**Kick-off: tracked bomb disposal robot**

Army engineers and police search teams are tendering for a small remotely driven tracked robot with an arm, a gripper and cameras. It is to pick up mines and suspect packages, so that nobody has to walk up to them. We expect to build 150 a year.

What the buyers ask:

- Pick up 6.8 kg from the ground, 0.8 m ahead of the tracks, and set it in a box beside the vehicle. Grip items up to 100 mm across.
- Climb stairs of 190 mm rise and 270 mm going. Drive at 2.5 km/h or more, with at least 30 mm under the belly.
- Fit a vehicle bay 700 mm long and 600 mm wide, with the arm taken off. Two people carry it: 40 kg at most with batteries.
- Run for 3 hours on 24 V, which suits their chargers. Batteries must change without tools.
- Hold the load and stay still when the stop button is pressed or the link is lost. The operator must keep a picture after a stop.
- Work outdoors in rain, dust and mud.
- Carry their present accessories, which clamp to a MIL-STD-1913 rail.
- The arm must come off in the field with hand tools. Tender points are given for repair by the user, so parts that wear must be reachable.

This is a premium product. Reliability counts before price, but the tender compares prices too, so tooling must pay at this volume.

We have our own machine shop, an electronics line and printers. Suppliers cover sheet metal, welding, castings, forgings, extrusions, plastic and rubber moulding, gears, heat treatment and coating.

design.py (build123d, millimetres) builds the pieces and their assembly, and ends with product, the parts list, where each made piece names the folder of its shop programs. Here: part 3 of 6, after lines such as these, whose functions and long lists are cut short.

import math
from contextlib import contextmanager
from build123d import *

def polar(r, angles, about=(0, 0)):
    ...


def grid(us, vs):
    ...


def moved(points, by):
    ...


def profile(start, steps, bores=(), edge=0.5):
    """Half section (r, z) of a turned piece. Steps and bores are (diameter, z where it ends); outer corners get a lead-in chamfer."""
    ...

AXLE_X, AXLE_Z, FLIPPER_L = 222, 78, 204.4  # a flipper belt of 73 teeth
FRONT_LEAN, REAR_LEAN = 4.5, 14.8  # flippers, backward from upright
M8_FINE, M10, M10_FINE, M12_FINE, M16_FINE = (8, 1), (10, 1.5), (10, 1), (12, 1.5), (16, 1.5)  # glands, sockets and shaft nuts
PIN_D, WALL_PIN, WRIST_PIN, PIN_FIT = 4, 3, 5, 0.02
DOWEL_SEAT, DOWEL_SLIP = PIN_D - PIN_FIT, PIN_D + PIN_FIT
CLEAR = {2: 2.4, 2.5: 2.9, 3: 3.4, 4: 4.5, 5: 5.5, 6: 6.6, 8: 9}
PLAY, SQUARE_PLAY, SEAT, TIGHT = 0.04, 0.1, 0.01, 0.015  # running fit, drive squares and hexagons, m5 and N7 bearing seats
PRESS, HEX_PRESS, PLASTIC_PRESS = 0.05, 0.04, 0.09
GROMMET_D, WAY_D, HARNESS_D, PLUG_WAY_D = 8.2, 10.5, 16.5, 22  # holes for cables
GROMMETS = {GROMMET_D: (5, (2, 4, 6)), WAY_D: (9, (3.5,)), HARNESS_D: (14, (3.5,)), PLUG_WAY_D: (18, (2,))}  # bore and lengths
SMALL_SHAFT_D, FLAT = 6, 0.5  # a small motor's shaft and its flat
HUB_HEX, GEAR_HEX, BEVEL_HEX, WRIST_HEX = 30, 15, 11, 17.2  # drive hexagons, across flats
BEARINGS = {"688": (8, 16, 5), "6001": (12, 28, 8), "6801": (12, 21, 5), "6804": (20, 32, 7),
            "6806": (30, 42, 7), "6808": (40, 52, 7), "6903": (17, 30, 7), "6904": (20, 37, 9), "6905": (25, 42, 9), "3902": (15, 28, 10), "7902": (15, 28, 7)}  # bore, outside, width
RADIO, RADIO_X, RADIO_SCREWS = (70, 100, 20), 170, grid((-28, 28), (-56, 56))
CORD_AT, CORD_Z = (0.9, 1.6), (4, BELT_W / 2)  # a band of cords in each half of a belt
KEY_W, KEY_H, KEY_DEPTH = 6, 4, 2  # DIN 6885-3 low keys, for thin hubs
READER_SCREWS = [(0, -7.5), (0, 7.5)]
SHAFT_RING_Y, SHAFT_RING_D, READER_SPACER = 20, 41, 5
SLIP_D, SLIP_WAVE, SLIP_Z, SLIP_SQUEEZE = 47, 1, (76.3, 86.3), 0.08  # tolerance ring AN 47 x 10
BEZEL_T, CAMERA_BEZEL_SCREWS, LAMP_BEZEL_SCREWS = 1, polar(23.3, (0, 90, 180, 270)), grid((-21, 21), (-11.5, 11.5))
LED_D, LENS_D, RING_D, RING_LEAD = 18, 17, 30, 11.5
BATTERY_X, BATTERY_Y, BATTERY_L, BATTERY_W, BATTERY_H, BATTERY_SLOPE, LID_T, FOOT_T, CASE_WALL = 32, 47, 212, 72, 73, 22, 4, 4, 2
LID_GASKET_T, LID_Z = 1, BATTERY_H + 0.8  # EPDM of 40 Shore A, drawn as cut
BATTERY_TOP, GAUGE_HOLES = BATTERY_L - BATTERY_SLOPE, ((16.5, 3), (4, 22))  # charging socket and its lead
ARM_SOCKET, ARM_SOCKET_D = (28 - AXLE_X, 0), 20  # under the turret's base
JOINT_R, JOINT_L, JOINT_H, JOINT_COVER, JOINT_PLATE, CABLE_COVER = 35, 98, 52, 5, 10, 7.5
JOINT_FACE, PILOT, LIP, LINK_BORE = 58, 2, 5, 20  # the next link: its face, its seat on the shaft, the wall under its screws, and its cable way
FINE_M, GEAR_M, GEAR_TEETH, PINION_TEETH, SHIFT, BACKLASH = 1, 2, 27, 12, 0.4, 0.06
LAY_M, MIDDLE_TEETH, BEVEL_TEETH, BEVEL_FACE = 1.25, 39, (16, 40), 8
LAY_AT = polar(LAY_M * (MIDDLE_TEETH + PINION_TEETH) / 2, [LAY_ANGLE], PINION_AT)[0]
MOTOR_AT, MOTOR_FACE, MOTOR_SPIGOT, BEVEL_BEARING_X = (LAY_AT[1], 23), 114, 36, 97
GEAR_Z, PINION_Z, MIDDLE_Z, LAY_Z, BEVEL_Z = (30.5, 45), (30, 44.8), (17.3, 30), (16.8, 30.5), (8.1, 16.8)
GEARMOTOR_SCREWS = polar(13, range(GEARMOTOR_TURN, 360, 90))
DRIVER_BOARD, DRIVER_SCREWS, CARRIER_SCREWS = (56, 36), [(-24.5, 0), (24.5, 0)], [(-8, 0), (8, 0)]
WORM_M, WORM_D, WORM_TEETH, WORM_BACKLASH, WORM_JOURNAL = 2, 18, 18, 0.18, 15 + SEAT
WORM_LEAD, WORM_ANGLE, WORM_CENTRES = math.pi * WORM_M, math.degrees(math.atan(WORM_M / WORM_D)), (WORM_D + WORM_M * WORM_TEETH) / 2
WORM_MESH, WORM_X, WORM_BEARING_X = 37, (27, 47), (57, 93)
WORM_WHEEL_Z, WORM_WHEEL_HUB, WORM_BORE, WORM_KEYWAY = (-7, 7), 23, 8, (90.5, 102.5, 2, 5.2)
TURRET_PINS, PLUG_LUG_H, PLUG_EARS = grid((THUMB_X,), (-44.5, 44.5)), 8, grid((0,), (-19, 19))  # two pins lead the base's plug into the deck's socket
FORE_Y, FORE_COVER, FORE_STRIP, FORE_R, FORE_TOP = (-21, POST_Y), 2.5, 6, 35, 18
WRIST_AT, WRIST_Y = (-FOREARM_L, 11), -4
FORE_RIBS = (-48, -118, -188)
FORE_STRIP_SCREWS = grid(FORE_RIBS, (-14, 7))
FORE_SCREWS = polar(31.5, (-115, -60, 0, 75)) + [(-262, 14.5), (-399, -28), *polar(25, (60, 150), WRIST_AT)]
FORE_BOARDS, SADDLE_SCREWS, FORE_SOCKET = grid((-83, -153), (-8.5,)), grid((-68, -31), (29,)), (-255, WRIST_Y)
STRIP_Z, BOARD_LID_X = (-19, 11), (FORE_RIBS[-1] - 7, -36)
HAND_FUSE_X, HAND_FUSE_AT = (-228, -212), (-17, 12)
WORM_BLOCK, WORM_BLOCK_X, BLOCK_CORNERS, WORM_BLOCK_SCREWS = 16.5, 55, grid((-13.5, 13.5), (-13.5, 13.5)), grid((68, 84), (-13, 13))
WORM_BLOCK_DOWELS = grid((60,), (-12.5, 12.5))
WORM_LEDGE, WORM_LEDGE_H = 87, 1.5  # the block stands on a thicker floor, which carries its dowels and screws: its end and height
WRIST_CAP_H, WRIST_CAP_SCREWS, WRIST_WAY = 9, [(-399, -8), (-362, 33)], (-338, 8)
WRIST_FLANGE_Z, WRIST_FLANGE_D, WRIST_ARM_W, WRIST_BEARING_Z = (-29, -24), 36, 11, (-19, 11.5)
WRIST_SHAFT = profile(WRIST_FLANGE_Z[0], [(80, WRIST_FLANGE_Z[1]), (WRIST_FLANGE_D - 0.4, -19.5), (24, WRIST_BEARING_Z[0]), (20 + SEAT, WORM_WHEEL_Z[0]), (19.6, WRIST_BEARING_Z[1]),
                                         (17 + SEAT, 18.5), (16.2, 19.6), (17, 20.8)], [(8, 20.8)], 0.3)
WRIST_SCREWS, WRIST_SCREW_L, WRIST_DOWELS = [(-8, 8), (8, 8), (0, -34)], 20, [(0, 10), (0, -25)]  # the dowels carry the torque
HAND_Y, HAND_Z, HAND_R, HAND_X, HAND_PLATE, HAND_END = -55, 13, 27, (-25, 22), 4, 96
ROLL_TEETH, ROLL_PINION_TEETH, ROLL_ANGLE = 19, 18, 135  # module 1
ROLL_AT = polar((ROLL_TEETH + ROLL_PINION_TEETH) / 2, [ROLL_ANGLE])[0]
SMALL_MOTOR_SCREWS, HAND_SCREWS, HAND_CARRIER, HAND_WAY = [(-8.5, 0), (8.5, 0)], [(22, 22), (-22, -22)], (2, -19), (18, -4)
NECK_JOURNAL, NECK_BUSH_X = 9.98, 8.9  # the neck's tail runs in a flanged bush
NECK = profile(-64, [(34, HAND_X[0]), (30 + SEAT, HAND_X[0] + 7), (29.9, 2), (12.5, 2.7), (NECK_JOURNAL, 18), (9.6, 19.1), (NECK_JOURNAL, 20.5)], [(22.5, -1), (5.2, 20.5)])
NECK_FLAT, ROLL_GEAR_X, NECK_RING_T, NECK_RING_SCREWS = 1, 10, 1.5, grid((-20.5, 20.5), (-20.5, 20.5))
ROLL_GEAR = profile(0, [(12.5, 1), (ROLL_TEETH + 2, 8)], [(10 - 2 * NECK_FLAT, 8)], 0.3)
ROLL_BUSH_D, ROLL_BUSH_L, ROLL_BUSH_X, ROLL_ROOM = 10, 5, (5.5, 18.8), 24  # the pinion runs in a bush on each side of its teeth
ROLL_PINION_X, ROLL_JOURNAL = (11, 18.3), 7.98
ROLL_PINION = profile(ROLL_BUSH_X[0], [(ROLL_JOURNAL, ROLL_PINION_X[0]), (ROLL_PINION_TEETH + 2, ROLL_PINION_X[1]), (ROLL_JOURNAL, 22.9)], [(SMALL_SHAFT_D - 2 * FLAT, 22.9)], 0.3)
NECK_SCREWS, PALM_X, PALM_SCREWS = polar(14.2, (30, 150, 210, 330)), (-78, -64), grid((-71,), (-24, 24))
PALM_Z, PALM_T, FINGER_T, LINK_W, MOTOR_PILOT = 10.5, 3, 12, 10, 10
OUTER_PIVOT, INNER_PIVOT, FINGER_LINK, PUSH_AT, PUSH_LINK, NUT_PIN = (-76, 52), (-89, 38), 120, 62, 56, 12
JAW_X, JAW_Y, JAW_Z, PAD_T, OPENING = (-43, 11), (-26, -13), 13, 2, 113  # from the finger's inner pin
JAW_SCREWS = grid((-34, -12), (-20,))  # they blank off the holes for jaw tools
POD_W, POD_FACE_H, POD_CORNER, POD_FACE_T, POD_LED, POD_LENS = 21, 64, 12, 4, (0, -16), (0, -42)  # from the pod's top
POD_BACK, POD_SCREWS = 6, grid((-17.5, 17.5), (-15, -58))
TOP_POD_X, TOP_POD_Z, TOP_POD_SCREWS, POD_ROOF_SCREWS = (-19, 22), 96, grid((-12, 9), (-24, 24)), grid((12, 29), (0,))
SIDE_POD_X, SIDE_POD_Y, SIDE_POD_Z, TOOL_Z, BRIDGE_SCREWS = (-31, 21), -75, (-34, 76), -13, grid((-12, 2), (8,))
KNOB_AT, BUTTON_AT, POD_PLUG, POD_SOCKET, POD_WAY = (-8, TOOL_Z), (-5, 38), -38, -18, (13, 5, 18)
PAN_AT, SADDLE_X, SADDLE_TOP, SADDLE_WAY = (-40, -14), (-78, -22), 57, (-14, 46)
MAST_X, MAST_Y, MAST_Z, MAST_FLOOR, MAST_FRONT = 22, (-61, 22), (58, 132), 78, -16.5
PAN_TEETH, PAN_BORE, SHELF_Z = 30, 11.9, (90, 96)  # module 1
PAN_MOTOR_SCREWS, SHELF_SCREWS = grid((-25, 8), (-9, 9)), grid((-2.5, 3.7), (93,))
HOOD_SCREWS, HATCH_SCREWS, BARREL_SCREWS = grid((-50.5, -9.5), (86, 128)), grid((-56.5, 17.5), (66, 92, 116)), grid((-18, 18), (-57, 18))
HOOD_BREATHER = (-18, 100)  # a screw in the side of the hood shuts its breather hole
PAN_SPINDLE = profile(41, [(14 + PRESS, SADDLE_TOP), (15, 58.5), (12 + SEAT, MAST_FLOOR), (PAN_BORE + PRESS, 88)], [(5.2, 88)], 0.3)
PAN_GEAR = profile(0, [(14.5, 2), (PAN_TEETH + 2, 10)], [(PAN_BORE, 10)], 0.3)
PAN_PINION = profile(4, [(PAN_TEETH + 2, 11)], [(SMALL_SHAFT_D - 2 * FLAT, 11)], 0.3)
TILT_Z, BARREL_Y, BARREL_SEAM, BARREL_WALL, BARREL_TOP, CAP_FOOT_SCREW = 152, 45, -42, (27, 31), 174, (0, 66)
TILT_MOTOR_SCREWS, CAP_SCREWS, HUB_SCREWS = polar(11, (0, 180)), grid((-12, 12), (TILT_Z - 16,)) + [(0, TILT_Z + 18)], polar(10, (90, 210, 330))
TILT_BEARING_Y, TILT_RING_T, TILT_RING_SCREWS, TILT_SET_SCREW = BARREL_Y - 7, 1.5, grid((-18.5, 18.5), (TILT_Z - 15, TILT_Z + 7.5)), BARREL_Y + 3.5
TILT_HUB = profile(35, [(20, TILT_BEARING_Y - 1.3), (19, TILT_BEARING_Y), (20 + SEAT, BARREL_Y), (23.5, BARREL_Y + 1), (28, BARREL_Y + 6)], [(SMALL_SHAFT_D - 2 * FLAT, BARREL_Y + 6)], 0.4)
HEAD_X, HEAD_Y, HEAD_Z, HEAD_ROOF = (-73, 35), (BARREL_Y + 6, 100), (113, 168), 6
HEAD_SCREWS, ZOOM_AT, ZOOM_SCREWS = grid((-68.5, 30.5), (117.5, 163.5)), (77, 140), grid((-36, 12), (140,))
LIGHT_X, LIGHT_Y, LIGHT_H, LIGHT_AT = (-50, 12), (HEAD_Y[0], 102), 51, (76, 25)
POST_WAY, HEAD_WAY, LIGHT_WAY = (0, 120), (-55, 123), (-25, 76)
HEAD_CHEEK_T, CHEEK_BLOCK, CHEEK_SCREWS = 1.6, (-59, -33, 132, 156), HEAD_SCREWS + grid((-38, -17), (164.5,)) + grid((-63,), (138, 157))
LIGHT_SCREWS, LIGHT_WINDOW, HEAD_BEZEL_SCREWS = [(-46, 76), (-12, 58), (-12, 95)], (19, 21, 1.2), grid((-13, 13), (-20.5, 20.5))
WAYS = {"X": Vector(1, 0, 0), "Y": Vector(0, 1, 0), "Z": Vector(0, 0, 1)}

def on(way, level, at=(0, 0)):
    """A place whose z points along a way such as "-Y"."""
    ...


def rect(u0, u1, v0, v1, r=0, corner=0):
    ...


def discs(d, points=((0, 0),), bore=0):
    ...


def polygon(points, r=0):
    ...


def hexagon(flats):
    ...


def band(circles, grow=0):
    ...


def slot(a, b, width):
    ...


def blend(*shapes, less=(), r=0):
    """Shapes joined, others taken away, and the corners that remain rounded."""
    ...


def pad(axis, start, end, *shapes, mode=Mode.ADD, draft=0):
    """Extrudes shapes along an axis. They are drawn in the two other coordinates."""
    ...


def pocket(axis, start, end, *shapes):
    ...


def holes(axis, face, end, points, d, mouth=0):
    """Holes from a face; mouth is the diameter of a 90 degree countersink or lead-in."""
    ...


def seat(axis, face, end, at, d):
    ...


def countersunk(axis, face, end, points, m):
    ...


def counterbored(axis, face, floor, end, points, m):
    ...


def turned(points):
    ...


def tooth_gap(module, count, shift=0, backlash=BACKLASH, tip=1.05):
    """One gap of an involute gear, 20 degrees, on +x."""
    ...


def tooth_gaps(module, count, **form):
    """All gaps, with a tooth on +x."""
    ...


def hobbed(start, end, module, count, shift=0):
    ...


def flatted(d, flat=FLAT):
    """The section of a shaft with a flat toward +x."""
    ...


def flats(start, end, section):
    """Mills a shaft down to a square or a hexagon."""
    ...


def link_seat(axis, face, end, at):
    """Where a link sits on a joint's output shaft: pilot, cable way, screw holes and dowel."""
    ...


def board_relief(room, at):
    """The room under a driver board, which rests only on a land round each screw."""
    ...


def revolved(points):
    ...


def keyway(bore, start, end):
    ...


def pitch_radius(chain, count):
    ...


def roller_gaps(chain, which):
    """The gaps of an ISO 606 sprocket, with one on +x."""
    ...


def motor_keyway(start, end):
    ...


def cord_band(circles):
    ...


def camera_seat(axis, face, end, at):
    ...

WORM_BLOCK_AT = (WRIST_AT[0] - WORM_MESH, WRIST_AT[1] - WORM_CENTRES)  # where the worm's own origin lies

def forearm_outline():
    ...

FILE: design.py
def make_forearm():
    left, right = FORE_Y
    floor, lip, (x, z) = right - 2, right - PILOT - LIP, WRIST_AT
    bosses = [p for at in FORE_BOARDS for p in moved(DRIVER_SCREWS, at)]
    wheel_side, shoulder = WRIST_Y + WORM_WHEEL_Z[1] + 0.5, WRIST_Y + WRIST_BEARING_Z[1]
    ledge, ledge_x = floor - WORM_LEDGE_H, WORM_BLOCK_AT[0] + WORM_LEDGE
    with BuildPart() as arm:
        pad("Y", left, right, forearm_outline())
        pocket("Y", left, lip, blend(discs(56), rect(FORE_RIBS[0] + 3.5, -17, 2.5 - FORE_R, 24, 6.5)))
        pocket("Y", left, floor, rect(-63, -36, FORE_TOP + 0.5, FORE_R - 2.5, 6.5), rect(FORE_RIBS[0] + 3.5, -24, 2.5 - FORE_R, 24, 6.5))
        pocket("Y", left, floor, band([(-79, 25.5, 6.5), (-87.5, 22.7, 4.2)]))
        for a, b, at in zip(FORE_RIBS, FORE_RIBS[1:], FORE_BOARDS):
            bay = rect(b + 3.5, a - 3.5, 2.5 - FORE_R, FORE_TOP - 2.5, 6.5)
            pocket("Y", left, floor - 6, bay)
            pocket("Y", left, floor, board_relief(bay, at))
        pocket("Y", left, wheel_side, rect(x - 18, x + 40, 2.5 - FORE_R, 11, 6.5), discs(42, [WRIST_AT]))
        pocket("Y", left, ledge, rect(x - 18, x + 40, 2.5 - FORE_R, -7, 6.5), rect(x + 17.8, ledge_x + 20, 2.5 - FORE_R, FORE_TOP - 2.5, 4.5))
        seat("Y", wheel_side, shoulder, WRIST_AT, WORM_WHEEL_HUB + 0.3)  # centres the worm wheel until its shaft is in
        pocket("Y", left, floor, rect(ledge_x, FORE_RIBS[-1] - 3.5, 2.5 - FORE_R, 11, 4.5), *[rect(*span, -10, FORE_TOP - 2.5, 4.5) for span in ((ledge_x, -268), (-244, FORE_RIBS[-1] - 3.5))])
        pocket("Y", left, left + 12, rect(FORE_RIBS[-1] - 10, -30, -10, 3))  # cable way over the ribs
        seat("Y", right, shoulder, WRIST_AT, 30 - TIGHT)
        holes("Y", right, shoulder - 0.5, [WRIST_AT], 27)
        holes("Y", right, ledge, [WRIST_WAY], WAY_D)
        link_seat("Y", right, lip, (0, 0))
        holes("Y", left, left + 9, FORE_SCREWS + FORE_STRIP_SCREWS, 3)
        holes("Y", left, left + 12, SADDLE_SCREWS, 4)
        holes("Y", floor - 6, floor + 0.5, bosses, 2)
        holes("Y", right, right - 7, WRIST_CAP_SCREWS, 3)
        holes("Y", right, ledge, moved(WORM_BLOCK_SCREWS, WORM_BLOCK_AT), CLEAR[3])
        for at in moved(WORM_BLOCK_DOWELS, WORM_BLOCK_AT):
            seat("Y", right, ledge, at, DOWEL_SLIP)
        holes("Z", FORE_TOP, 11, [FORE_SOCKET], 12)
    return arm.part


def strip_bay(start, end):
    return rect(start, end, STRIP_Z[0] + 2.5, STRIP_Z[1] - 2.5, 6.5)

def board_window():
    """An opening over each board, and a cable way between the screws."""
    return [strip_bay(b + 5, a - 5) for a, b in zip(FORE_RIBS, FORE_RIBS[1:])] + [rect(BOARD_LID_X[0] + 3, BOARD_LID_X[1] - 4, -10.5, 3.5, 6.5)]


def make_board_lid():
    """The strip's rear part; the plugs of the two driver boards are reached under it."""
    with BuildPart() as lid:
        pad("Y", -FORE_COVER, -FORE_STRIP, rect(*BOARD_LID_X, *STRIP_Z, 4.5), rect(BOARD_LID_X[0], FORE_RIBS[-1], *STRIP_Z))
        pocket("Y", -FORE_COVER, 1.5 - FORE_STRIP, *board_window())
        holes("Y", -FORE_COVER, -FORE_STRIP, FORE_STRIP_SCREWS, CLEAR[3])
    return lid.part


def make_forearm_cover():
    with BuildPart() as cover:
        pad("Y", 0, -FORE_COVER, forearm_outline())
        pad("Y", 0, -FORE_STRIP, blend(rect(WRIST_AT[0], -300, *STRIP_Z), discs(42, [WRIST_AT]), r=4.5), rect(-320, BOARD_LID_X[0] - 0.3, *STRIP_Z))
        pad("Y", 0, 9, discs(42 - PLAY, [WRIST_AT]))  # register
        pocket("Y", 7.3, 9, rect(WRIST_AT[0] - 21, WRIST_AT[0] + 21, -FORE_R, -8.3))  # clears the worm
        pocket("Y", 0, 1.5 - FORE_STRIP, strip_bay(-345, BOARD_LID_X[0] - 3))
        pocket("Y", 0, -FORE_COVER, *board_window())
        seat("Y", -FORE_STRIP, 7, WRIST_AT, 37 - TIGHT)
        holes("Y", 7, 9, [WRIST_AT], 33)
        holes("Y", 0, -FORE_STRIP, FORE_SCREWS + FORE_STRIP_SCREWS, CLEAR[3])
        holes("Y", 0, -FORE_COVER, SADDLE_SCREWS, CLEAR[4])
    return cover.part


def make_worm_block():
    foot = WORM_BLOCK + 0.5 - WORM_LEDGE_H
    with BuildPart() as block:
        pad("X", WORM_BLOCK_X, JOINT_L, rect(-WORM_BLOCK, foot, 0.2 - WORM_BLOCK, WORM_BLOCK))
        pad("X", WORM_LEDGE + 4, JOINT_L, rect(-WORM_BLOCK, WORM_BLOCK, 0.2 - WORM_BLOCK, WORM_BLOCK))  # takes the motor plate's screws, clear of the floor
        pocket("X", WORM_BLOCK_X, WORM_BLOCK_X + 1.5, rect(-WORM_BLOCK, foot, WORM_BLOCK - 1.5, WORM_BLOCK))  # clears the wheel and the cover's register
        seat("X", JOINT_L, WORM_BEARING_X[0], (0, 0), 28)
        holes("X", JOINT_L, WORM_BLOCK_X, [(0, 0)], 24)
        holes("X", JOINT_L, JOINT_L - 9, BLOCK_CORNERS, 2.5)
        holes("Y", foot, 9, WORM_BLOCK_SCREWS, 3)
        for at in WORM_BLOCK_DOWELS:
            seat("Y", foot, 10.3, at, DOWEL_SEAT)
    return block.part


def make_wrist_motor_plate():
    with BuildPart() as plate:
        pad("X", 0, JOINT_PLATE, rect(-WORM_BLOCK, WORM_BLOCK, 0.2 - WORM_BLOCK, WORM_BLOCK))
        seat("X", 0, 2.1, (0, 0), 28)
        holes("X", 0, 5, [(0, 0)], 24)
        holes("X", 0, JOINT_PLATE, [(0, 0)], 19)
        counterbored("X", 0, 7, JOINT_PLATE, GEARMOTOR_SCREWS, 3)
        holes("X", 0, JOINT_PLATE, BLOCK_CORNERS, CLEAR[2.5])
    return plate.part


def wrist_flange(at, tip, play=0):
    return blend(discs(WRIST_FLANGE_D + play, [at]), slot(at, tip, WRIST_ARM_W + play), r=6.5)


def make_wrist_shaft():
    """Its flange has an arm, which lies in the side of the wrist block."""
    face, back = WRIST_FLANGE_Z
    with BuildPart() as shaft:
        turned(WRIST_SHAFT)
        pocket("Z", face, back, blend(discs(90), less=[wrist_flange((0, 0), WRIST_SCREWS[-1])]))
        flats(WORM_WHEEL_Z[0], WRIST_BEARING_Z[1], hexagon(WRIST_HEX - SQUARE_PLAY))
        holes("Z", face, back + 2.5, WRIST_SCREWS, 4)
        for at in WRIST_DOWELS:
            seat("Z", face, back + 1, at, WRIST_PIN - PIN_FIT)
    return shaft.part


def make_wrist_cap():
    with BuildPart() as cap:
        pad("Y", 0, WRIST_CAP_H, band([(*WRIST_CAP_SCREWS[0], 4.5), (*WRIST_WAY, 9), (*WRIST_CAP_SCREWS[1], 4.5), (WRIST_AT[0] - 8, WRIST_AT[1] + 6, 16)]))
        pocket("Y", 0, WRIST_CAP_H - 1.5, band([(*WRIST_AT, 12), (*WRIST_WAY, 6.5)]))
        holes("Y", 0, 2, moved(WORM_BLOCK_SCREWS[1:2], WORM_BLOCK_AT), 7)  # clears a screw's head
        holes("Y", 0, WRIST_CAP_H, WRIST_CAP_SCREWS, CLEAR[3])
    return cap.part


# ================================================================ hand
def hand_outline():
    return rect(-HAND_R, HAND_R, -HAND_R, HAND_R, corner=2)


def on_hand(points):
    """Places on the wrist shaft's flange, as they lie on the side of the wrist block."""
    return [(x, -HAND_Z - v) for x, v in points]


def make_wrist_block():
    (front, back), seat_y = HAND_X, HAND_R + WRIST_FLANGE_Z[0] - WRIST_FLANGE_Z[1]
    with BuildPart() as block:
        pad("X", front, back, hand_outline())
        seat("X", front, front + 7, (0, 0), 42 - TIGHT)
        holes("X", front, front + 8, [(0, 0)], 38)
        holes("X", front, 3, [(0, 0)], 31)
        pocket("X", back, 10, discs(23), discs(ROLL_ROOM, [ROLL_AT]), slot((0, 0), HAND_WAY, 9))
        holes("X", 10, NECK_BUSH_X, [(0, 0)], 19)
        seat("X", NECK_BUSH_X, 3, (0, 0), 12)
        seat("X", 10, ROLL_BUSH_X[0] - 0.5, ROLL_AT, ROLL_BUSH_D)
        holes("X", 10, 4, [HAND_WAY], 6.2)
        holes("X", back, back - 9, HAND_SCREWS, 3)
        holes("X", front, front + 6.5, NECK_RING_SCREWS, 3)
        holes("X", back, back - 4, moved(CARRIER_SCREWS, HAND_CARRIER), CLEAR[3])  # room for the screws' tips
        pocket("Y", HAND_R, seat_y, wrist_flange((0, -HAND_Z), (0, HAND_R), 0.4))
        pocket("Y", HAND_R, 16.5, slot((0, -HAND_Z), (3, -5), 10))
        holes("X", back, 9, [POD_WAY[1:]], 8.5)
        holes("Z", HAND_R, POD_WAY[2], [POD_WAY[:2]], 6.2)
        counterbored("Y", -HAND_R, HAND_R - WRIST_SCREW_L, seat_y, on_hand(WRIST_SCREWS), 4)
        for at in on_hand(WRIST_DOWELS):
            seat("Y", seat_y, seat_y - 6.5, at, WRIST_PIN + PIN_FIT)
        holes("Y", -HAND_R, 10 - HAND_R, BRIDGE_SCREWS, 4)
        holes("Z", HAND_R, HAND_R - 9, TOP_POD_SCREWS, 3)
    return block.part


def make_neck_ring():
    """Keeps the neck's bearing in the wrist block."""
    with BuildPart() as ring:
        pad("Z", 0, NECK_RING_T, hand_outline())
        holes("Z", 0, NECK_RING_T, [(0, 0)], 39)
        holes("Z", 0, NECK_RING_T, NECK_RING_SCREWS, CLEAR[3])
    return ring.part


def make_roll_motor_plate():
    spigot = ROLL_BUSH_X[1] - HAND_X[1]
    with BuildPart() as plate:
        pad("X", 0, HAND_PLATE, hand_outline())
        holes("X", 0, HAND_PLATE, [(0, 0)], 12.5)
        pad("X", 0, spigot, blend(discs(ROLL_ROOM - PLAY, [ROLL_AT]), less=[discs(17)]))  # centres bush and motor in the pinion's room
        seat("X", spigot, HAND_PLATE, ROLL_AT, ROLL_BUSH_D)
        counterbored("X", spigot, 2.2, HAND_PLATE, polar(8.5, (ROLL_ANGLE - 90, ROLL_ANGLE + 90), ROLL_AT), 2)
        holes("X", 0, HAND_PLATE, HAND_SCREWS, CLEAR[3])
        holes("X", 0, HAND_PLATE, moved(CARRIER_SCREWS, HAND_CARRIER), 3)
        holes("X", 0, HAND_PLATE, [HAND_WAY, POD_WAY[1:]], GROMMET_D)
    return plate.part


def make_wrist_cover():
    length = HAND_END - HAND_X[1] - HAND_PLATE
    inner, corner = HAND_R - 2, 12.6
    with BuildPart() as cover:
        pad("X", 0, length, hand_outline())
        pocket("X", 0, length - 2, polygon([(-inner, inner), (-inner, -corner), (-corner, -inner), (inner, -inner), (inner, corner), (corner, inner)], 3))
        counterbored("X", length, 30, 0, HAND_SCREWS, 3)
    return cover.part


def make_neck():
    with BuildPart() as neck:
        turned(NECK)
        pocket("Z", ROLL_GEAR_X, HAND_X[1], rect(5 - NECK_FLAT, 10, -10, 10))
        holes("Z", PALM_X[1], PALM_X[1] + 10, NECK_SCREWS, 3)
    return neck.part


def make_roll_gear():
    with BuildPart() as gear:
        turned(ROLL_GEAR)
        hobbed(1, 8, FINE_M, ROLL_TEETH)
        pocket("Z", 0, 8, flatted(10 + PLAY, NECK_FLAT))
    return gear.part


def make_roll_pinion():
    with BuildPart() as gear:
        turned(ROLL_PINION)
        hobbed(*ROLL_PINION_X, FINE_M, ROLL_PINION_TEETH)
        pocket("Z", 0, HAND_X[1] + HAND_PLATE, flatted(SMALL_SHAFT_D + PLAY))
    return gear.part


def make_palm():
    with BuildPart() as palm:
        pad("X", *PALM_X, rect(-30, 30, -PALM_Z, PALM_Z))
        pocket("X", PALM_X[0], PALM_X[1] - 6, rect(-17, 17, -PALM_Z, PALM_Z))
        holes("X", *PALM_X, [(0, 0)], MOTOR_PILOT)
        holes("X", *PALM_X, NECK_SCREWS, CLEAR[3])
        holes("X", *PALM_X, SMALL_MOTOR_SCREWS, CLEAR[2])
        holes("Z", PALM_Z, -PALM_Z, PALM_SCREWS, 4)
    return palm.part


def both_sides(*points):
    return [(x, side * y) for side in (-1, 1) for x, y in points]


def make_palm_plate():
    edge = [(PALM_X[1], 30), (-69, 59), (-81, 59), (-96, 42), (-104, 22), (-130, 16)]
    with BuildPart() as plate:
        pad("Z", 0, PALM_T, polygon(edge + [(x, -y) for x, y in edge[::-1]], 4))
        holes("Z", 0, PALM_T, both_sides(OUTER_PIVOT, INNER_PIVOT), PIN_D)
        holes("Z", 0, PALM_T, PALM_SCREWS, CLEAR[4])
    return plate.part


def finger_link(pins):
    """A bar from the palm's pivot along x, windowed, with a fork for the finger."""
    pad("Z", 0.2 - PALM_Z, PALM_Z - 0.2, slot((0, 0), (FINGER_LINK, 0), LINK_W))
    gap = FINGER_T / 2 + 0.2
    pocket("Y", -LINK_W, LINK_W, rect(9, 27, -gap, gap, 3.5), rect(33, 88, -gap, gap, 3.5), rect(FINGER_LINK - 24, FINGER_LINK + 20, -gap, gap, 3.5))
    holes("Z", PALM_Z, -PALM_Z, grid(pins, [0]), PIN_D)


def make_outer_link():
    with BuildPart() as link:
        finger_link((0, FINGER_LINK))
    return link.part


def make_inner_link():
    with BuildPart() as link:
        finger_link((0, PUSH_AT, FINGER_LINK))
    return link.part


def make_push_link():
    with BuildPart() as link:
        pad("Z", -FINGER_T / 2, FINGER_T / 2, slot((0, 0), (PUSH_LINK, 0), 8))
        holes("Z", FINGER_T / 2, -FINGER_T / 2, [(0, 0), (PUSH_LINK, 0)], PIN_D + 0.1)
    return link.part


def make_finger():
    """Its inner pin stands at the origin, and the jaw faces -y."""
    outer = (OUTER_PIVOT[0] - INNER_PIVOT[0], OUTER_PIVOT[1] - INNER_PIVOT[1])
    jaw = polygon([(JAW_X[0], JAW_Y[0]), (JAW_X[1], JAW_Y[0]), (JAW_X[1], JAW_Y[0] + 5), (-24, -2), (JAW_X[0], JAW_Y[1])], 1.5)
    with BuildPart() as finger:
        pad("Z", -FINGER_T / 2, FINGER_T / 2, blend(jaw, slot((0, 0), outer, LINK_W), band([(0, 0, LINK_W / 2), (-22, -13, 7)]), r=2.2))
        pad("Z", -JAW_Z, JAW_Z, jaw)
        holes("Z", FINGER_T / 2, -FINGER_T / 2, [(0, 0), outer], PIN_D)
        holes("Y", 0, JAW_Y[0], [(-33, 0)], 8.5)
        holes("Y", 3, JAW_Y[0], [(-13, 0)], 5.5)
        for side in (-1, 1):
            holes("Z", side * JAW_Z, side * (JAW_Z - 5.5), JAW_SCREWS, 2.5)
    return finger.part


def make_jaw_pad():
    with BuildPart() as rubber:
        pad("Z", 0, PAD_T, rect(JAW_X[0] + 2, JAW_X[1] - 2, 1 - JAW_Z, JAW_Z - 1, 2))
    return rubber.part


def make_spindle_nut():
    gap = FINGER_T / 2 + 0.2
    with BuildPart() as nut:
        pad("Z", 0.1 - PALM_Z, PALM_Z - 0.1, rect(-6, 6, -NUT_PIN - 5, NUT_PIN + 5, 2))
        pocket("X", -6, 6, *[rect(side * 6, side * 30, -gap, gap, 2.2) for side in (-1, 1)])
        holes("X", 6, -6, [(0, 0)], 6)
        holes("Z", PALM_Z, -PALM_Z, both_sides((0, NUT_PIN)), PIN_D)
    return nut.part


def pod_outline(height, foot=0):
    edge = [(POD_W - POD_CORNER, 0), (POD_W, -POD_CORNER)] + ([(POD_W, foot - height), (POD_W - foot, -height)] if foot else [(POD_W, -height)])
    return polygon(edge + [(-y, z) for y, z in edge[::-1]])


def pod_room(length):
    pocket("X", 0, length - POD_BACK, rect(-14, 14, 3 - POD_FACE_H, -4, 8.5))
    holes("X", 0, 8, POD_SCREWS, 2.5)
    holes("X", length, length - POD_BACK, [(0, POD_PLUG)], 8)


def make_pod_face():
    with BuildPart() as face:
        pad("X", 0, -POD_FACE_T, pod_outline(POD_FACE_H))
        camera_seat("X", -POD_FACE_T, 0, POD_LENS)
        holes("X", 0, -POD_FACE_T, [POD_LED], LED_D + 0.2)
        holes("X", 0, -POD_FACE_T, POD_SCREWS, CLEAR[2.5])
    return face.part


def make_top_pod():
    length, height = TOP_POD_X[1] - TOP_POD_X[0], TOP_POD_Z - HAND_R
    with BuildPart() as pod:
        pad("X", 0, length, pod_outline(height), rect(-HAND_R, HAND_R, -height, 3 - height))
        pod_room(length)
        holes("Z", 0, -7, POD_ROOF_SCREWS, 3)
        holes("Z", -height, 3 - height, moved(TOP_POD_SCREWS, (-TOP_POD_X[0], 0)), CLEAR[3])
        holes("Z", -height, 14 - height, moved([POD_WAY[:2]], (-TOP_POD_X[0], 0)), 7)
    return pod.part


def make_side_pod():
    length, corner = SIDE_POD_X[1] - SIDE_POD_X[0], (-SIDE_POD_X[0], -SIDE_POD_Z[1])
    with BuildPart() as pod:
        pad("X", 0, length, pod_outline(SIDE_POD_Z[1] - SIDE_POD_Z[0], POD_CORNER))
        pod_room(length)
        holes("X", 0, length, [(0, TOOL_Z - SIDE_POD_Z[1])], 30)  # tool clamp
        holes("X", length, length - POD_BACK, [(0, POD_SOCKET)], 8)
        holes("Y", -POD_W, -13, moved([KNOB_AT], corner), M10_FINE[0])
        holes("Y", -POD_W, -13, moved([BUTTON_AT], corner), 8)
        counterbored("Y", -POD_W, -5, POD_W, moved(BRIDGE_SCREWS, corner), 4)
    return pod.part


def make_pod_bridge():
    with BuildPart() as bridge:
        pad("Y", -HAND_R, SIDE_POD_Y + POD_W, blend(rect(-22, 16, -20, 16, 4), less=[rect(-18, 12, -16, 2, 4.5)]))
        holes("Y", -HAND_R, SIDE_POD_Y + POD_W, BRIDGE_SCREWS, CLEAR[4])
    return bridge.part


# ================================================================ pan-tilt camera
def make_camera_saddle():
    cheek = FORE_Y[0] - FORE_COVER
    with BuildPart() as saddle:
        pad("X", *SADDLE_X, polygon([(cheek - 5, 23), (cheek, 23), (cheek, FORE_R), (8, FORE_R), (8, SADDLE_TOP), (cheek - 5, SADDLE_TOP)]))
        seat("Z", SADDLE_TOP, FORE_R, PAN_AT, 14)
        pocket("Z", FORE_R, FORE_R + 6, slot(PAN_AT, (-60, PAN_AT[1]), 16))
        pocket("Z", FORE_R, SADDLE_TOP - 3, rect(-72, -52, -23, 4, 4.5))
        holes("X", SADDLE_X[0], -68, [SADDLE_WAY], 12)
        holes("Y", cheek - 5, cheek, SADDLE_SCREWS, CLEAR[4])
    return saddle.part


def make_pan_spindle():
    with BuildPart() as spindle:
        turned(PAN_SPINDLE)
    return spindle.part


def make_pan_gear():
    with BuildPart() as gear:
        turned(PAN_GEAR)
        hobbed(2, 10, FINE_M, PAN_TEETH)
    return gear.part


def make_pan_pinion():
    with BuildPart() as gear:
        turned(PAN_PINION)
        hobbed(4, 11, FINE_M, PAN_TEETH)
        pocket("Z", 4, 11, flatted(SMALL_SHAFT_D + PLAY))
    return gear.part


def make_camera_post():
    with BuildPart() as post:
        pad("Z", *MAST_Z, rect(-MAST_X, MAST_X, *MAST_Y, corner=1.5))
        pocket("Z", MAST_Z[1], MAST_FLOOR, rect(MAST_FRONT, MAST_X - 3, MAST_Y[0] + 5, MAST_Y[1] - 5, 10))
        pocket("Z", MAST_Z[0], MAST_FLOOR - 3, rect(-18, 12, -50, -16, 8.5))
        pocket("X", -MAST_X, -10, rect(-PAN_TEETH - 17, -PAN_TEETH + 17, SHELF_Z[0] - 1, MAST_Z[1]))
        pocket("X", MAST_X, 10, rect(-45, 6, 82, 122, 6.5))  # service opening
        seat("Z", MAST_Z[0], MAST_Z[0] + 5.5, (0, 0), 21 - PLASTIC_PRESS)
        holes("Z", MAST_FLOOR, MAST_FLOOR - 5, [(0, 0)], 21 - PLASTIC_PRESS)
        holes("Z", MAST_Z[0], MAST_FLOOR, [(0, 0)], 18.5)
        holes("Z", MAST_Z[1], MAST_Z[1] - 10, BARREL_SCREWS, 3)
        holes("X", -MAST_X, MAST_FRONT + 1, SHELF_SCREWS, CLEAR[3])
        holes("X", -MAST_X, 9 - MAST_X, HOOD_SCREWS, 2.5)
        holes("X", MAST_X, MAST_X - 7.7, HATCH_SCREWS, 3)
        holes("Y", MAST_Y[1], 10, [POST_WAY], 8.2)
        holes("Y", MAST_Y[0], MAST_Y[0] + 8, [CAP_FOOT_SCREW], 2.5)
    return post.part


def make_post_hatch():
    with BuildPart() as hatch:
        pad("Z", 0, 2, rect(MAST_Y[0] + 1.5, MAST_Y[1] - 1.5, MAST_Z[0] + 1, MAST_Z[1] - 1, 3))
        holes("Z", 0, 2, HATCH_SCREWS, CLEAR[3])
    return hatch.part


def make_motor_shelf():
    with BuildPart() as shelf:
        pad("Z", *SHELF_Z, rect(MAST_FRONT, 14, -PAN_TEETH, 7), rect(-12, 12, 0, 12, 3), rect(-30, 14, -PAN_TEETH - 14, -PAN_TEETH + 14, 3))
        holes("Z", *SHELF_Z, [(0, 0), (0, -PAN_TEETH)], 12.5)
        countersunk("Z", *SHELF_Z, moved(PAN_MOTOR_SCREWS, (0, -PAN_TEETH)), 3)
        holes("X", MAST_FRONT, MAST_FRONT + 8, SHELF_SCREWS, 3)
    return shelf.part


def make_motor_hood():
    y = -PAN_TEETH
    with BuildPart() as hood:
        pad("X", 0, -75, rect(y - 22, y + 22, 82, 132, corner=12))
        pad("X", 0, -3, rect(y - 24, y + 24, 82, 132, 2))
        pocket("X", 0, -73, rect(y - 20, y + 20, 84, 130, corner=11))
        holes("X", 0, -3, HOOD_SCREWS, CLEAR[2.5])
        holes("Y", y - 22, y - 20, [HOOD_BREATHER], 1.7)
    return hood.part


def barrel_outline(foot=MAST_Z[1]):
    edge = [(MAST_X, foot), (MAST_X, BARREL_TOP - 13), (MAST_X - 13, BARREL_TOP)]
    return polygon(edge + [(-x, z) for x, z in edge[::-1]])


def barrel_length(start, end):
    """What barrel and barrel end share: the outside, the motor's room, and two screws into the post."""
    screws = [(x, y) for x, y in BARREL_SCREWS if start < y < end]
    pad("Y", start, end, barrel_outline())
    holes("Y", start, min(end, BARREL_WALL[0]), [(0, TILT_Z)], 29)
    pocket("Z", BARREL_TOP, BARREL_TOP - 13, *[slot((x, y), (2 * x, y), 6.5) for x, y in screws])
    holes("Z", BARREL_TOP, MAST_Z[1], screws, 3.8)


def make_tilt_barrel():
    axis = (0, TILT_Z)
    with BuildPart() as barrel:
        barrel_length(BARREL_SEAM, BARREL_Y)
        seat("Y", BARREL_Y, TILT_BEARING_Y, axis, 32 - PLASTIC_PRESS)
        holes("Y", BARREL_Y, BARREL_Y - 9, TILT_RING_SCREWS, 2.5)
        holes("Y", BARREL_Y, BARREL_WALL[1], [axis], 29)
        holes("Y", *BARREL_WALL, [axis], 12)
        holes("Y", *BARREL_WALL, moved(TILT_MOTOR_SCREWS, axis), CLEAR[3])
        holes("Y", BARREL_SEAM, BARREL_SEAM + 11, CAP_SCREWS, 2.5)
    return barrel.part


def make_barrel_end():
    with BuildPart() as end:
        barrel_length(MAST_Y[0], BARREL_SEAM)
        holes("Y", MAST_Y[0], BARREL_SEAM, CAP_SCREWS, CLEAR[2.5])
        holes("Z", MAST_Z[1], TILT_Z - 10, [(0, -50)], 11)  # cable way
    return end.part


def make_barrel_cap():
    with BuildPart() as cap:
        pad("Z", 0, 2, barrel_outline(MAST_Z[0]))
        holes("Z", 0, 2, CAP_SCREWS + [CAP_FOOT_SCREW], CLEAR[2.5])
    return cap.part


def make_tilt_ring():
    """Clamps the tilt bearing's outer ring in the barrel, however warm that gets."""
    with BuildPart() as ring:
        pad("Z", 0, TILT_RING_T, barrel_outline())
        holes("Z", 0, TILT_RING_T, [(0, TILT_Z)], 29)
        holes("Z", 0, TILT_RING_T, TILT_RING_SCREWS, CLEAR[2.5])
    return ring.part


def make_tilt_hub():
    with BuildPart() as hub:
        turned(TILT_HUB)
        pocket("Z", 0, HEAD_Y[0], flatted(SMALL_SHAFT_D + PLAY))
        holes("Z", HEAD_Y[0], HEAD_Y[0] - 5, HUB_SCREWS, 3)
        holes("X", 14, 0, [(0, TILT_SET_SCREW)], 3)
    return hub.part


def make_camera_head():
    with BuildPart() as head:
        pad("Y", *HEAD_Y, rect(*HEAD_X, *HEAD_Z, corner=3))
        pocket("Y", HEAD_Y[1], HEAD_Y[0] + 3, rect(HEAD_X[0] + 3, HEAD_X[1] - 4, HEAD_Z[0] + 3, HEAD_Z[1] - HEAD_ROOF, 15))
        holes("Y", HEAD_Y[0] + 3, HEAD_Y[0], [(x, TILT_Z - v) for x, v in HUB_SCREWS], CLEAR[3])
        holes("Y", HEAD_Y[0], HEAD_Y[0] + 3, [HEAD_WAY], 8.2)
        holes("Y", HEAD_Y[1], HEAD_Y[1] - 8, HEAD_SCREWS, 2.5)
        holes("Y", HEAD_Y[0], HEAD_Y[0] + 8, CHEEK_SCREWS, 2.5)
        camera_seat("X", HEAD_X[1], HEAD_X[1] - 6, ZOOM_AT)
        holes("X", HEAD_X[1], HEAD_X[1] - 7, moved(HEAD_BEZEL_SCREWS, ZOOM_AT), 2)
        holes("Z", HEAD_Z[1], HEAD_Z[1] - HEAD_ROOF, LIGHT_SCREWS, 3)
        holes("Z", HEAD_Z[1], HEAD_Z[1] - HEAD_ROOF, [LIGHT_WAY], 9)
    return head.part


def make_head_bezel():
    with BuildPart() as bezel:
        pad("Z", 0, BEZEL_T, rect(-22, 22, -24, 24, 4))
        holes("Z", 0, BEZEL_T, [(0, 0)], RING_D - 1.5)
        holes("Z", 0, BEZEL_T, HEAD_BEZEL_SCREWS, CLEAR[2])
    return bezel.part


def make_head_cover():
    with BuildPart() as cover:
        pad("Z", 0, 2, rect(*HEAD_X, *HEAD_Z, corner=3))
        holes("Z", 0, 2, HEAD_SCREWS, CLEAR[2.5])
        holes("Z", 0, 2, ZOOM_SCREWS, CLEAR[3])
    return cover.part


def make_head_cheek():
    with BuildPart() as cheek:
        pad("Z", 0, HEAD_CHEEK_T, rect(*HEAD_X, *HEAD_Z, corner=3))
        pad("Z", 0, 11, rect(*CHEEK_BLOCK, corner=4))
        holes("Z", 0, HEAD_CHEEK_T, [(0, TILT_Z)], 29)
        holes("Z", 0, HEAD_CHEEK_T, [HEAD_WAY], 12)
        holes("Z", 0, HEAD_CHEEK_T, CHEEK_SCREWS, CLEAR[2.5])
    return cheek.part


def make_light_box():
    (y, z), (wide, high, sink) = LIGHT_AT, LIGHT_WINDOW
    grooves = [slot(p, (p[0] + dx, p[1] + dy), 8.5) for p, (dx, dy) in zip(LIGHT_SCREWS, ((-9, 0), (0, -9), (0, 9)))]
    with BuildPart() as box:
        pad("Z", 0, LIGHT_H, rect(*LIGHT_X, *LIGHT_Y, 3))
        pocket("Z", LIGHT_H, 4, *grooves)
        pocket("Z", 0, LIGHT_H - 3, rect(LIGHT_X[0] + 10, LIGHT_X[1] - 4, LIGHT_Y[0] + 14, LIGHT_Y[1] - 14, 6.5),
               *[rect(*span, LIGHT_Y[0] + 3, LIGHT_Y[1] - 5, 6.5) for span in ((LIGHT_X[0] + 10, -19), (-5.5, LIGHT_X[1] - 4))])
        holes("Z", 0, 4, LIGHT_SCREWS, CLEAR[3])
        pocket("X", LIGHT_X[1], LIGHT_X[1] - sink, rect(y - wide, y + wide, z - high, z + high, 8))
        holes("X", LIGHT_X[1], LIGHT_X[1] - 8, [LIGHT_AT], LED_D + 0.2)
    return box.part


# ================================================================ bought parts
def barrel(start, *steps, bore=0):
    """A bought round part: steps are (diameter, z where it ends)."""
    with BuildPart() as part:
        turned(profile(start, steps, [(bore, steps[-1][1])], 0.3))
    return part.part


def make_screw(standard, m, length):
    with BuildPart() as screw:
        pad("Z", 0, -length, discs(m))
        top, key = 0, {2: 1.3, 2.2: 1.5, 2.5: 1.5, 3: 2, 4: 2.5, 4.8: 3, 5: 3}[m]
        if standard == "ISO4762":
            top, key = m, {2: 1.5, 2.5: 2, 3: 2.5, 4: 3, 5: 4}[m]
            pad("Z", 0, top, discs({2: 3.8, 2.5: 4.5, 3: 5.5, 4: 7, 5: 8.5}[m]))
        elif standard in ("ISO7380", "TAPPING"):
            top = 0.55 * m if standard == "ISO7380" else 0.8 * m
            turned([(0, 0), (0.95 * m, 0), (0.95 * m, 0.3 * top), (0.5 * m, top), (0, top)])
        elif standard == "ISO10642":
            turned([(0, 0), (0, -0.62 * m), (m / 2, -0.62 * m), (1.12 * m, 0)])
        if standard == "ISO4017":
            pad("Z", 0, 0.7 * m, hexagon(1.6 * m))
        else:
            pocket("Z", top, top - 0.35 * m, hexagon(m / 2 if standard == "ISO4026" else key))
    return screw.part


def make_nut(m, flats, height):
    with BuildPart() as nut:
        pad("Z", 0, height, hexagon(flats))
        holes("Z", 0, height, [(0, 0)], m)
    return nut.part


def make_inner_ring(size):
    bore, outside, width = BEARINGS[size]
    return revolved(profile(0, [(bore + 0.32 * (outside - bore), width)], [(bore, width)], 0))


def make_outer_ring(size):
    bore, outside, width = BEARINGS[size]
    seal, land, r = (bore + 0.32 * (outside - bore)) / 2 + 0.05, (outside - 0.3 * (outside - bore)) / 2, outside / 2
    return revolved([(seal, 0.3), (land, 0.3), (land, 0), (r, 0), (r, width), (land, width), (land, width - 0.3), (seal, width - 0.3)])


def make_circlip(groove, outside, thick):
    with BuildPart() as clip:
        pad("Z", 0, thick, blend(discs(outside, bore=groove), less=[rect(0, outside, -groove / 6, groove / 6)]))
    return clip.part


def make_o_ring(bore, cord):
    with BuildPart() as ring:
        Torus((bore + cord) / 2, cord / 2)
    return ring.part


def make_key(length, height=KEY_H, depth=KEY_DEPTH):
    with BuildPart() as key:
        pad("X", -depth, height - depth, slot((0, (KEY_W - length) / 2), (0, (length - KEY_W) / 2), KEY_W))
    return key.part


def make_tolerance_ring():
    waves = polar((SLIP_D - SLIP_WAVE - SLIP_SQUEEZE) / 2, range(15, 360, 15))
    with BuildPart() as ring:
        pad("Z", *SLIP_Z, blend(discs(SLIP_D + SLIP_SQUEEZE, bore=SLIP_D - SLIP_WAVE), discs(SLIP_WAVE, waves), less=[rect(0, SLIP_D, -1, 1)]))
    return ring.part


def make_sprocket(chain, which, bore, hub, screw=None):
    """A gap and the keyway lie on +x, and the teeth about z = 0. Hub: diameter, start and end."""
    half = chain["tooth"] / 2
    with BuildPart() as sprocket:
        pad("Z", -half, half, blend(discs(2 * pitch_radius(chain, chain[which]) + 0.4 * chain["pitch"]), less=[roller_gaps(chain, which)]))
        pad("Z", *hub[1:], discs(hub[0]))
        holes("Z", -30, 30, [(0, 0)], bore)
        if which == "big":
            keyway(bore, -30, 30)
        else:
            motor_keyway(-30, 30)
        if screw:
            holes("X", hub[0] / 2 if which == "big" else -hub[0] / 2, 0, [(0, screw)], 4)
    return sprocket.part


def bevel_gear(count, mate, inside):
    """A straight bevel gear under its apex at the origin, with a tooth on +x. Inside: the rest of its half section, from heel to toe."""
    cone, reach = math.atan2(count, mate), LAY_M * math.hypot(count, mate) / 2
    toe, virtual = 1 - BEVEL_FACE / reach, count / math.cos(cone)

    def edge(share, height):
        return share * (reach * math.sin(cone) + height * math.cos(cone)), share * (height * math.sin(cone) - reach * math.cos(cone))
    with BuildPart() as gap:
        for share in (toe - 0.05, 1.05):
            module = share * LAY_M
            with BuildSketch(Plane(Rot(180, 0, 0) * Rot(0, math.degrees(cone), 0) * Pos(-module * virtual / 2, 0, share * reach))):
                add(tooth_gap(module, virtual, backlash=0.1 * share, tip=1.15))
        loft(ruled=True)
    turned([edge(toe, -1.6 * LAY_M), edge(toe, LAY_M), edge(1, LAY_M), edge(1, -1.3 * LAY_M), *inside])
    with PolarLocations(0, count, 180 / count):
        add(gap.part, mode=Mode.SUBTRACT)

def make_bevel_wheel():
    back, top = (z - MOTOR_AT[1] for z in BEVEL_Z)
    with BuildPart() as wheel:
        bevel_gear(*BEVEL_TEETH[::-1], [(12, back), (0, back), (0, top), (10, top), (10, -10)])
        pocket("Z", back, top, hexagon(BEVEL_HEX))
    return wheel.part


def make_bevel_pinion():
    shoulder, hub = LAY_AT[0] - BEVEL_BEARING_X, (BEARINGS["3902"][0] + SEAT) / 2
    with BuildPart() as pinion:
        bevel_gear(*BEVEL_TEETH, [(8.4, shoulder), (hub, shoulder), (hub, shoulder - 10.5), (4, shoulder - 10.5), (4, -18.1)])
        pocket("Z", shoulder - 10.5, shoulder + 1, rect(0, 5, -1, 1))
    return pinion.part


def make_worm_wheel():
    twist = math.degrees(WORM_WHEEL_Z[1] * math.tan(math.radians(WORM_ANGLE)) / (WORM_M * WORM_TEETH / 2))
    outline = blend(discs(41), less=[tooth_gaps(WORM_M, WORM_TEETH, backlash=WORM_BACKLASH, tip=1.4)])
    with BuildPart() as wheel:
        for side, z in zip((-1, 1), WORM_WHEEL_Z):
            with BuildSketch(Plane.XY.offset(z)):
                add(outline, rotation=side * twist)
        loft(ruled=True)
        Torus(WORM_CENTRES, WORM_D / 2 - WORM_M, mode=Mode.SUBTRACT)  # throat
        pad("Z", WORM_WHEEL_Z[1], WRIST_BEARING_Z[1] - 0.1, discs(WORM_WHEEL_HUB))
        holes("Z", WORM_WHEEL_Z[0], 0, [(0, 0)], WRIST_HEX - 1, 18.5)
        pocket("Z", WORM_WHEEL_Z[0], WRIST_BEARING_Z[1], hexagon(WRIST_HEX))
    return wheel.part


def chain_layout(chain, gap):
    """The pins of a chain whose big sprocket has a gap at that angle, and the angle of a gap of the small one."""
    big, small, centres, pitch = (chain[k] for k in ("big", "small", "centres", "pitch"))
    r1, r2 = pitch_radius(chain, big), pitch_radius(chain, small)
    lean = math.degrees(math.asin((r1 - r2) / centres))
    wrap = small * (0.5 - lean / 180)
    run = (chain["links"] - wrap - big * (0.5 + lean / 180)) / 2
    first = (2 * run + wrap + (lean - 90 - gap) * big / 360) % 1
    ends = [Vector(*polar(r, [side * (90 - lean)], (x, 0))[0]) for r, x, side in ((r1, 0, 1), (r2, centres, 1), (r2, centres, -1), (r1, 0, -1))]
    pins = []
    for s in (first + k for k in range(chain["links"])):
        if s < run:
            pins.append(ends[0] + (ends[1] - ends[0]) * (s / run))
        elif s < run + wrap:
            pins.append(Vector(*polar(r2, [90 - lean - (s - run) * 360 / small], (centres, 0))[0]))
        elif s < 2 * run + wrap:
            pins.append(ends[2] + (ends[3] - ends[2]) * ((s - run - wrap) / run))
        else:
            pins.append(Vector(*polar(r1, [lean - 90 - (s - 2 * run - wrap) * 360 / big])[0]))
    return [(p.X, p.Y) for p in pins], 90 - lean - (first - run) * 360 / small


def make_chain(chain, gap):
    pins, inner, plate = chain_layout(chain, gap)[0], chain["inner"] / 2, chain["plate"]
    wheels = [(0, 0, pitch_radius(chain, chain["big"])), (chain["centres"], 0, pitch_radius(chain, chain["small"]))]
    plates = blend(band(wheels, chain["height"] / 2), less=[band(wheels, -chain["height"] / 2)])
    with BuildPart() as loop:
        for side in (-1, 1):
            pad("Z", side * inner, side * (inner + 2 * plate), plates)
        pad("Z", -inner, inner, discs(chain["roller"], pins))
    return loop.part


def make_gear_motor(d, length, pilot, shaft, screws, m, encoder=None, collar=0):
    """The case: its face lies on z = 0; behind the gearhead follow motor and encoder. Collar: the diameter of the shoulder by which it keeps its shaft."""
    with BuildPart() as motor:
        turned(profile(-length, [(encoder or d - 4, -0.88 * length), (d - 1, -0.45 * length), (d, 0), (pilot, 2)], [(0, -8), *[(collar + 0.1, -4.9)] * bool(collar), (shaft + 0.1, 2)]))
        holes("Z", 0, -max(2 * m, 5), screws, m)
    return motor.part


def make_motor_shaft(d, length, key=0, key_from=0, flat=False, collar=0):
    with BuildPart() as shaft:
        turned(profile(-8, [*[(collar, -5)] * bool(collar), (d, length)], edge=0.3))
        if flat:
            pocket("Z", 3, length, rect(d / 2 - FLAT, d, -d, d))
        if key:
            pad("Z", key_from, length - (2.7 if key < 3 else 0.5), rect(0, d / 2 + key / 2.5, -key / 2, key / 2))
    return shaft.part


def make_pan_motor():
    with BuildPart() as motor:
        pad("Z", 0, -25, rect(-31.5, 14.5, -16, 16, 3))
        pad("X", -31.5, -70, discs(24.4, [(0, -12.5)]))
        pad("Z", 0, 0.8, discs(10))
        holes("Z", 0.8, -8, [(0, 0)], 6.1)
        holes("Z", 0, -5, PAN_MOTOR_SCREWS, 3)
    return motor.part


def make_cords(circles):
    with BuildPart() as cords:
        pad("Z", *CORD_Z, cord_band(circles))
    return cords.part


def make_grommet(hole, length):
    return barrel(-length, (hole, 0), (hole + 3, 2), bore=GROMMETS[hole][0])


def make_flipper_encoder_ring():
    with BuildPart() as ring:
        turned(profile(-8, [(30, 0), (SHAFT_RING_D, 4)], [(20, 4)]))
        holes("X", 15, 0, [(0, -4)], 4)  # set screw
    return ring.part


def make_pack_fuse():
    with BuildPart() as holder:
        pad("X", CASE_WALL, CASE_WALL + 8, rect(6, 20, 50, 70, 2))
    return holder.part


def make_hand_fuse():
    y, z = HAND_FUSE_AT
    with BuildPart() as fuse:
        pad("X", *HAND_FUSE_X, rect(y - 3.5, y + 3.5, z - 3.5, z + 3.5, 1))
    return fuse.part


def make_accessory_lead():
    shell = barrel(0, (6, 14), (8, 20), (11, 34), (8.5, 44))
    with BuildPart() as lead:
        turned(profile(-6, [(12, 0), (15, 9)]))
        with Locations(Pos(0, 0, 4.5) * Rot(0, 55, 0)):
            add(shell)
    return lead.part


def make_encoder_reader():
    with BuildPart() as reader:
        pad("Z", 0, 4, rect(-2.5, 2.5, -10, 10))
        holes("Z", 0, 4, READER_SCREWS, CLEAR[2])
    return reader.part


def make_radio():
    length, width, height = RADIO
    with BuildPart() as radio:
        pad("Z", 0, -height, rect(-length / 2, length / 2, -width / 2, width / 2, 3))
        pad("Z", 0, -5, rect(-length / 2, length / 2, -width / 2 - 11, width / 2 + 11, 3))
        holes("Z", 0, -5, RADIO_SCREWS, 3)
    return radio.part


def make_cell_pack():
    with BuildPart() as cells:
        pad("Z", CASE_WALL, LID_Z, rect(14, BATTERY_TOP - 3.1, -26, 26, 6))
    return cells.part


def make_infrared_ring():
    with BuildPart() as ring:
        pad("Z", -2, -0.5, discs(RING_D, bore=LENS_D + 0.4))
        pad("Z", -0.5, 1, discs(3.2, polar(12, range(0, 360, 30))))
    return ring.part


def make_led_lamp():
    return revolved([(0, -7), (LED_D / 2, -7), (LED_D / 2, 1), (7, 1), (3, -2), (0, -2)])


def make_zoom_camera():
    with BuildPart() as camera:
        pad("Y", HEAD_Y[0] + 6, HEAD_Y[1], rect(-48, 24, 122, 158))
        pad("X", 24, HEAD_X[1] + 2, discs(LENS_D, [ZOOM_AT]))
        holes("Y", HEAD_Y[1], HEAD_Y[1] - 6, ZOOM_SCREWS, 3)
    return camera.part


def make_angled_plug(d, height, length, spigot=0):
    """It stands on its socket's nose, or has a spigot of its own; the cable leaves along +x."""
    steps = [(d + 3, 0.3 * height), (d, height)]
    with BuildPart() as plug:
        turned(profile(-6, [(spigot, 0), *steps]) if spigot else profile(0, steps, [(d - 5, 8), (0, height)]))
        pad("X", 0, 0.6 * length, discs(d - 3, [(0, height - d / 2)]))
        pad("X", 0.6 * length, length, discs(d - 7, [(0, height - d / 2)]))
    return plug.part


def make_arm_plug():
    """A flat plug with two ears, over the deck's face; its leads leave along +x."""
    with BuildPart() as plug:
        turned(profile(2, [(24, 15)], [(ARM_SOCKET_D + 0.1, 7), (0, 15)]))
        pad("Z", PLUG_LUG_H, PLUG_LUG_H + 2, slot(*PLUG_EARS, 8))
        holes("Z", PLUG_LUG_H, PLUG_LUG_H + 2, PLUG_EARS, CLEAR[3])
        pad("X", 8, 14, slot((-3.5, 11), (3.5, 11), 7))
    return plug.part


def make_antenna_base():
    coils = [(d, 12 + 9 * k + z) for k in range(6) for d, z in ((26, 3), (32, 9))]
    return revolved(profile(-12, [(16, 0), (34, 12), *coils, (28, 104)], [(0, 84), (18.1, 104)], 1.2))


def make_star_knob():
    with BuildPart() as knob:
        turned(profile(-12, [(6, 0), (12, 10)]))
        pad("Z", 10, 20, blend(discs(32), less=[discs(10, polar(18.5, [k * 360 / 7 for k in range(7)]))], r=1.5))
    return knob.part


# ================================================================ fitting: each copy's place, body, join and step
PLACES, BODIES, JOINS, JOINTS, COUPLES, LOOPS, DRIVES, SCREWS = {}, {"hull": []}, [], [], [], [], [], {}
STEPS, MOTORS = [[]], {}
SCREW_NAMES = {"cap": ("Cap screw", "ISO4762"), "button": ("Button screw", "ISO7380"), "flat": ("Countersunk screw", "ISO10642"),
               "set": ("Set screw", "ISO4026"), "hex": ("Jack bolt", "ISO4017"), "tapping": ("Tapping screw", "TAPPING")}
HERE = Location()


def copies(piece, part):
    return [part.moved(place) for place in PLACES[piece]]


class Frame:
    """A place on a body, in which copies are put, in the order of assembly."""

    def __init__(self, place, body):
        self.place, self.body = place, body

    def __mul__(self, place):
        return Frame(self.place * place, self.body)

    def point(self, *at):
        return [round(v, 4) for v in (self.place * Pos(*(at or (0, 0, 0)))).position]

    def way(self, way):
        ahead = (self.place * Pos(WAYS[way[1]] * int(way[0] + "1"))).position
        return [round(v, 7) for v in ahead - self.place.position]

    def angle_of(self, other):
        """How far another frame's x is turned about this one's z."""
        ahead = (self.place.inverse() * other.place * Pos(1, 0, 0)).position - (self.place.inverse() * other.place).position
        return math.degrees(math.atan2(ahead.Y, ahead.X))

    def of(self, other):
        return Frame(self.place, other.body)

    def joint(self, name, body=None, kind="hinge", **more):
        """A joint about or along this frame's z; gives the same frame on the body that it moves."""
        JOINTS.append({"name": name, "type": kind, "on": self.body, "moves": body or name, "at": self.point(), "axis": self.way("+Z"), **more})
        return Frame(self.place, body or name)

    def add(self, piece, place=HERE, **joins):
        PLACES.setdefault(piece, []).append(self.place * place)
        name = f"{piece}-{len(PLACES[piece])}"
        BODIES.setdefault(self.body, []).append(name)
        JOINS.extend([name, other, how] for how, other in joins.items())
        return name

    def step(self, names, way, travel, then=None, **more):
        """Way and travel lead out from the copies' place; then is the way of a second move."""
        if then:
            STEPS[-1].append({"put": names, "path": [[travel * v for v in self.way(way)], [100 * v for v in self.way(then)]]})
        else:
            STEPS[-1].append({"put": names, "in_place": way} if len(way) > 2 else {"put": names, "from": self.way(way), "travel": travel, **more})

    def put(self, piece, way="+Z", travel=30, then=None, **joins):
        name = self.add(piece, **joins)
        self.step([name], way, travel, then)
        return name

    def screws(self, kind, m, length, way="+Z", level=0, points=((0, 0),), clear=3, then=None, lock=True, strong=False):
        """Threads in metal are locked by a nylon patch (DIN 267-28), which doesn't harm plastics; threads in plastics grip by themselves."""
        title, standard = SCREW_NAMES[kind]
        size = f"{'' if kind == 'tapping' else 'M'}{m}x{length}"
        name = f"{title} {size}" + " class 10.9" * strong + " with thread lock" * (lock and kind != "tapping")
        SCREWS[name] = {"bought": f"{standard} {size}", "finish": "zinc steel" if strong else "stainless steel"}
        self.step([self.add(name, on(way, level, p)) for p in points], way, length + clear, then)

    def bearing(self, size, level, housing, turning, shaft=None, way="+Z", travel=30):
        """The outer ring sits on this body, and the inner ring turns with the other. A ring whose housing or shaft is given is pressed; the others are clamped."""
        rings = [self.add(f"Bearing {size} outer ring", Pos(0, 0, level), **({"press": housing} if housing else {})),
                 self.of(turning).add(f"Bearing {size} inner ring", Pos(0, 0, level), **({"press": shaft} if shaft else {}))]
        self.step(rings, way, travel)
        return rings[1]

    def grommets(self, hole, length, way, level, points, wall):
        # drawn at the size of the hole that squeezes them
        self.step([self.add(f"Grommet {hole}x{length}", on(way, level, p), press=wall) for p in points], way, length + 4)

    def unit(self, fixed, turning, moving, way="-Z", travel=35, **joins):
        pair = [self.add(fixed, **joins), turning.add(moving)]
        self.step(pair, way, travel)
        return pair

    @contextmanager
    def group(self, name, way="+Z", travel=30, **more):
        """What is put inside is built aside, and then comes as one."""
        STEPS.append([])
        yield
        steps = STEPS.pop()
        steps[0] = {"put": steps[0]["put"]} if "put" in steps[0] else steps[0]
        STEPS[-1].append({"group": name, "steps": steps})
        self.step(["@" + name], way, travel, **more)


def first(piece, body):
    return next(name for name in BODIES[body] if name.startswith(piece + "-"))


def pressed(shaft, *rings):
    JOINS.extend([ring, shaft, "press"] for ring in rings)


def drive(joint, by, rated, peak, speed, brake=True):
    DRIVES.append({"joint": joint, "by": by, "rated": rated, "peak": peak, "speed": speed, "brake": brake})


def meshing(angle, direction, driver, follower):
    """The angle of a gear that lies in that direction from one at the given angle."""
    return direction + 180 + 180 / follower - (angle - direction) * driver / follower


HULL = Frame(HERE, "hull")
SIDES = {"right": HULL, "left": HULL * Rot(0, 0, 180)}  # +y points outward; the hull's drives are alike when it is turned end for end
AXLES = {end: HULL * Pos(x, 0, AXLE_Z) * Rot(0, lean - 90, 0) for end, x, lean in (("front", -AXLE_X, FRONT_LEAN), ("rear", AXLE_X, REAR_LEAN))}
CORNERS = {(end, side): axle * on(way, 0) for end, axle in AXLES.items() for side, way in (("left", "-Y"), ("right", "+Y"))}  # z outward, x along the flipper
TRACK_DRIVES, FLIPPER_DRIVES = (("front", "left"), ("rear", "right")), (("front", "right"), ("rear", "left"))
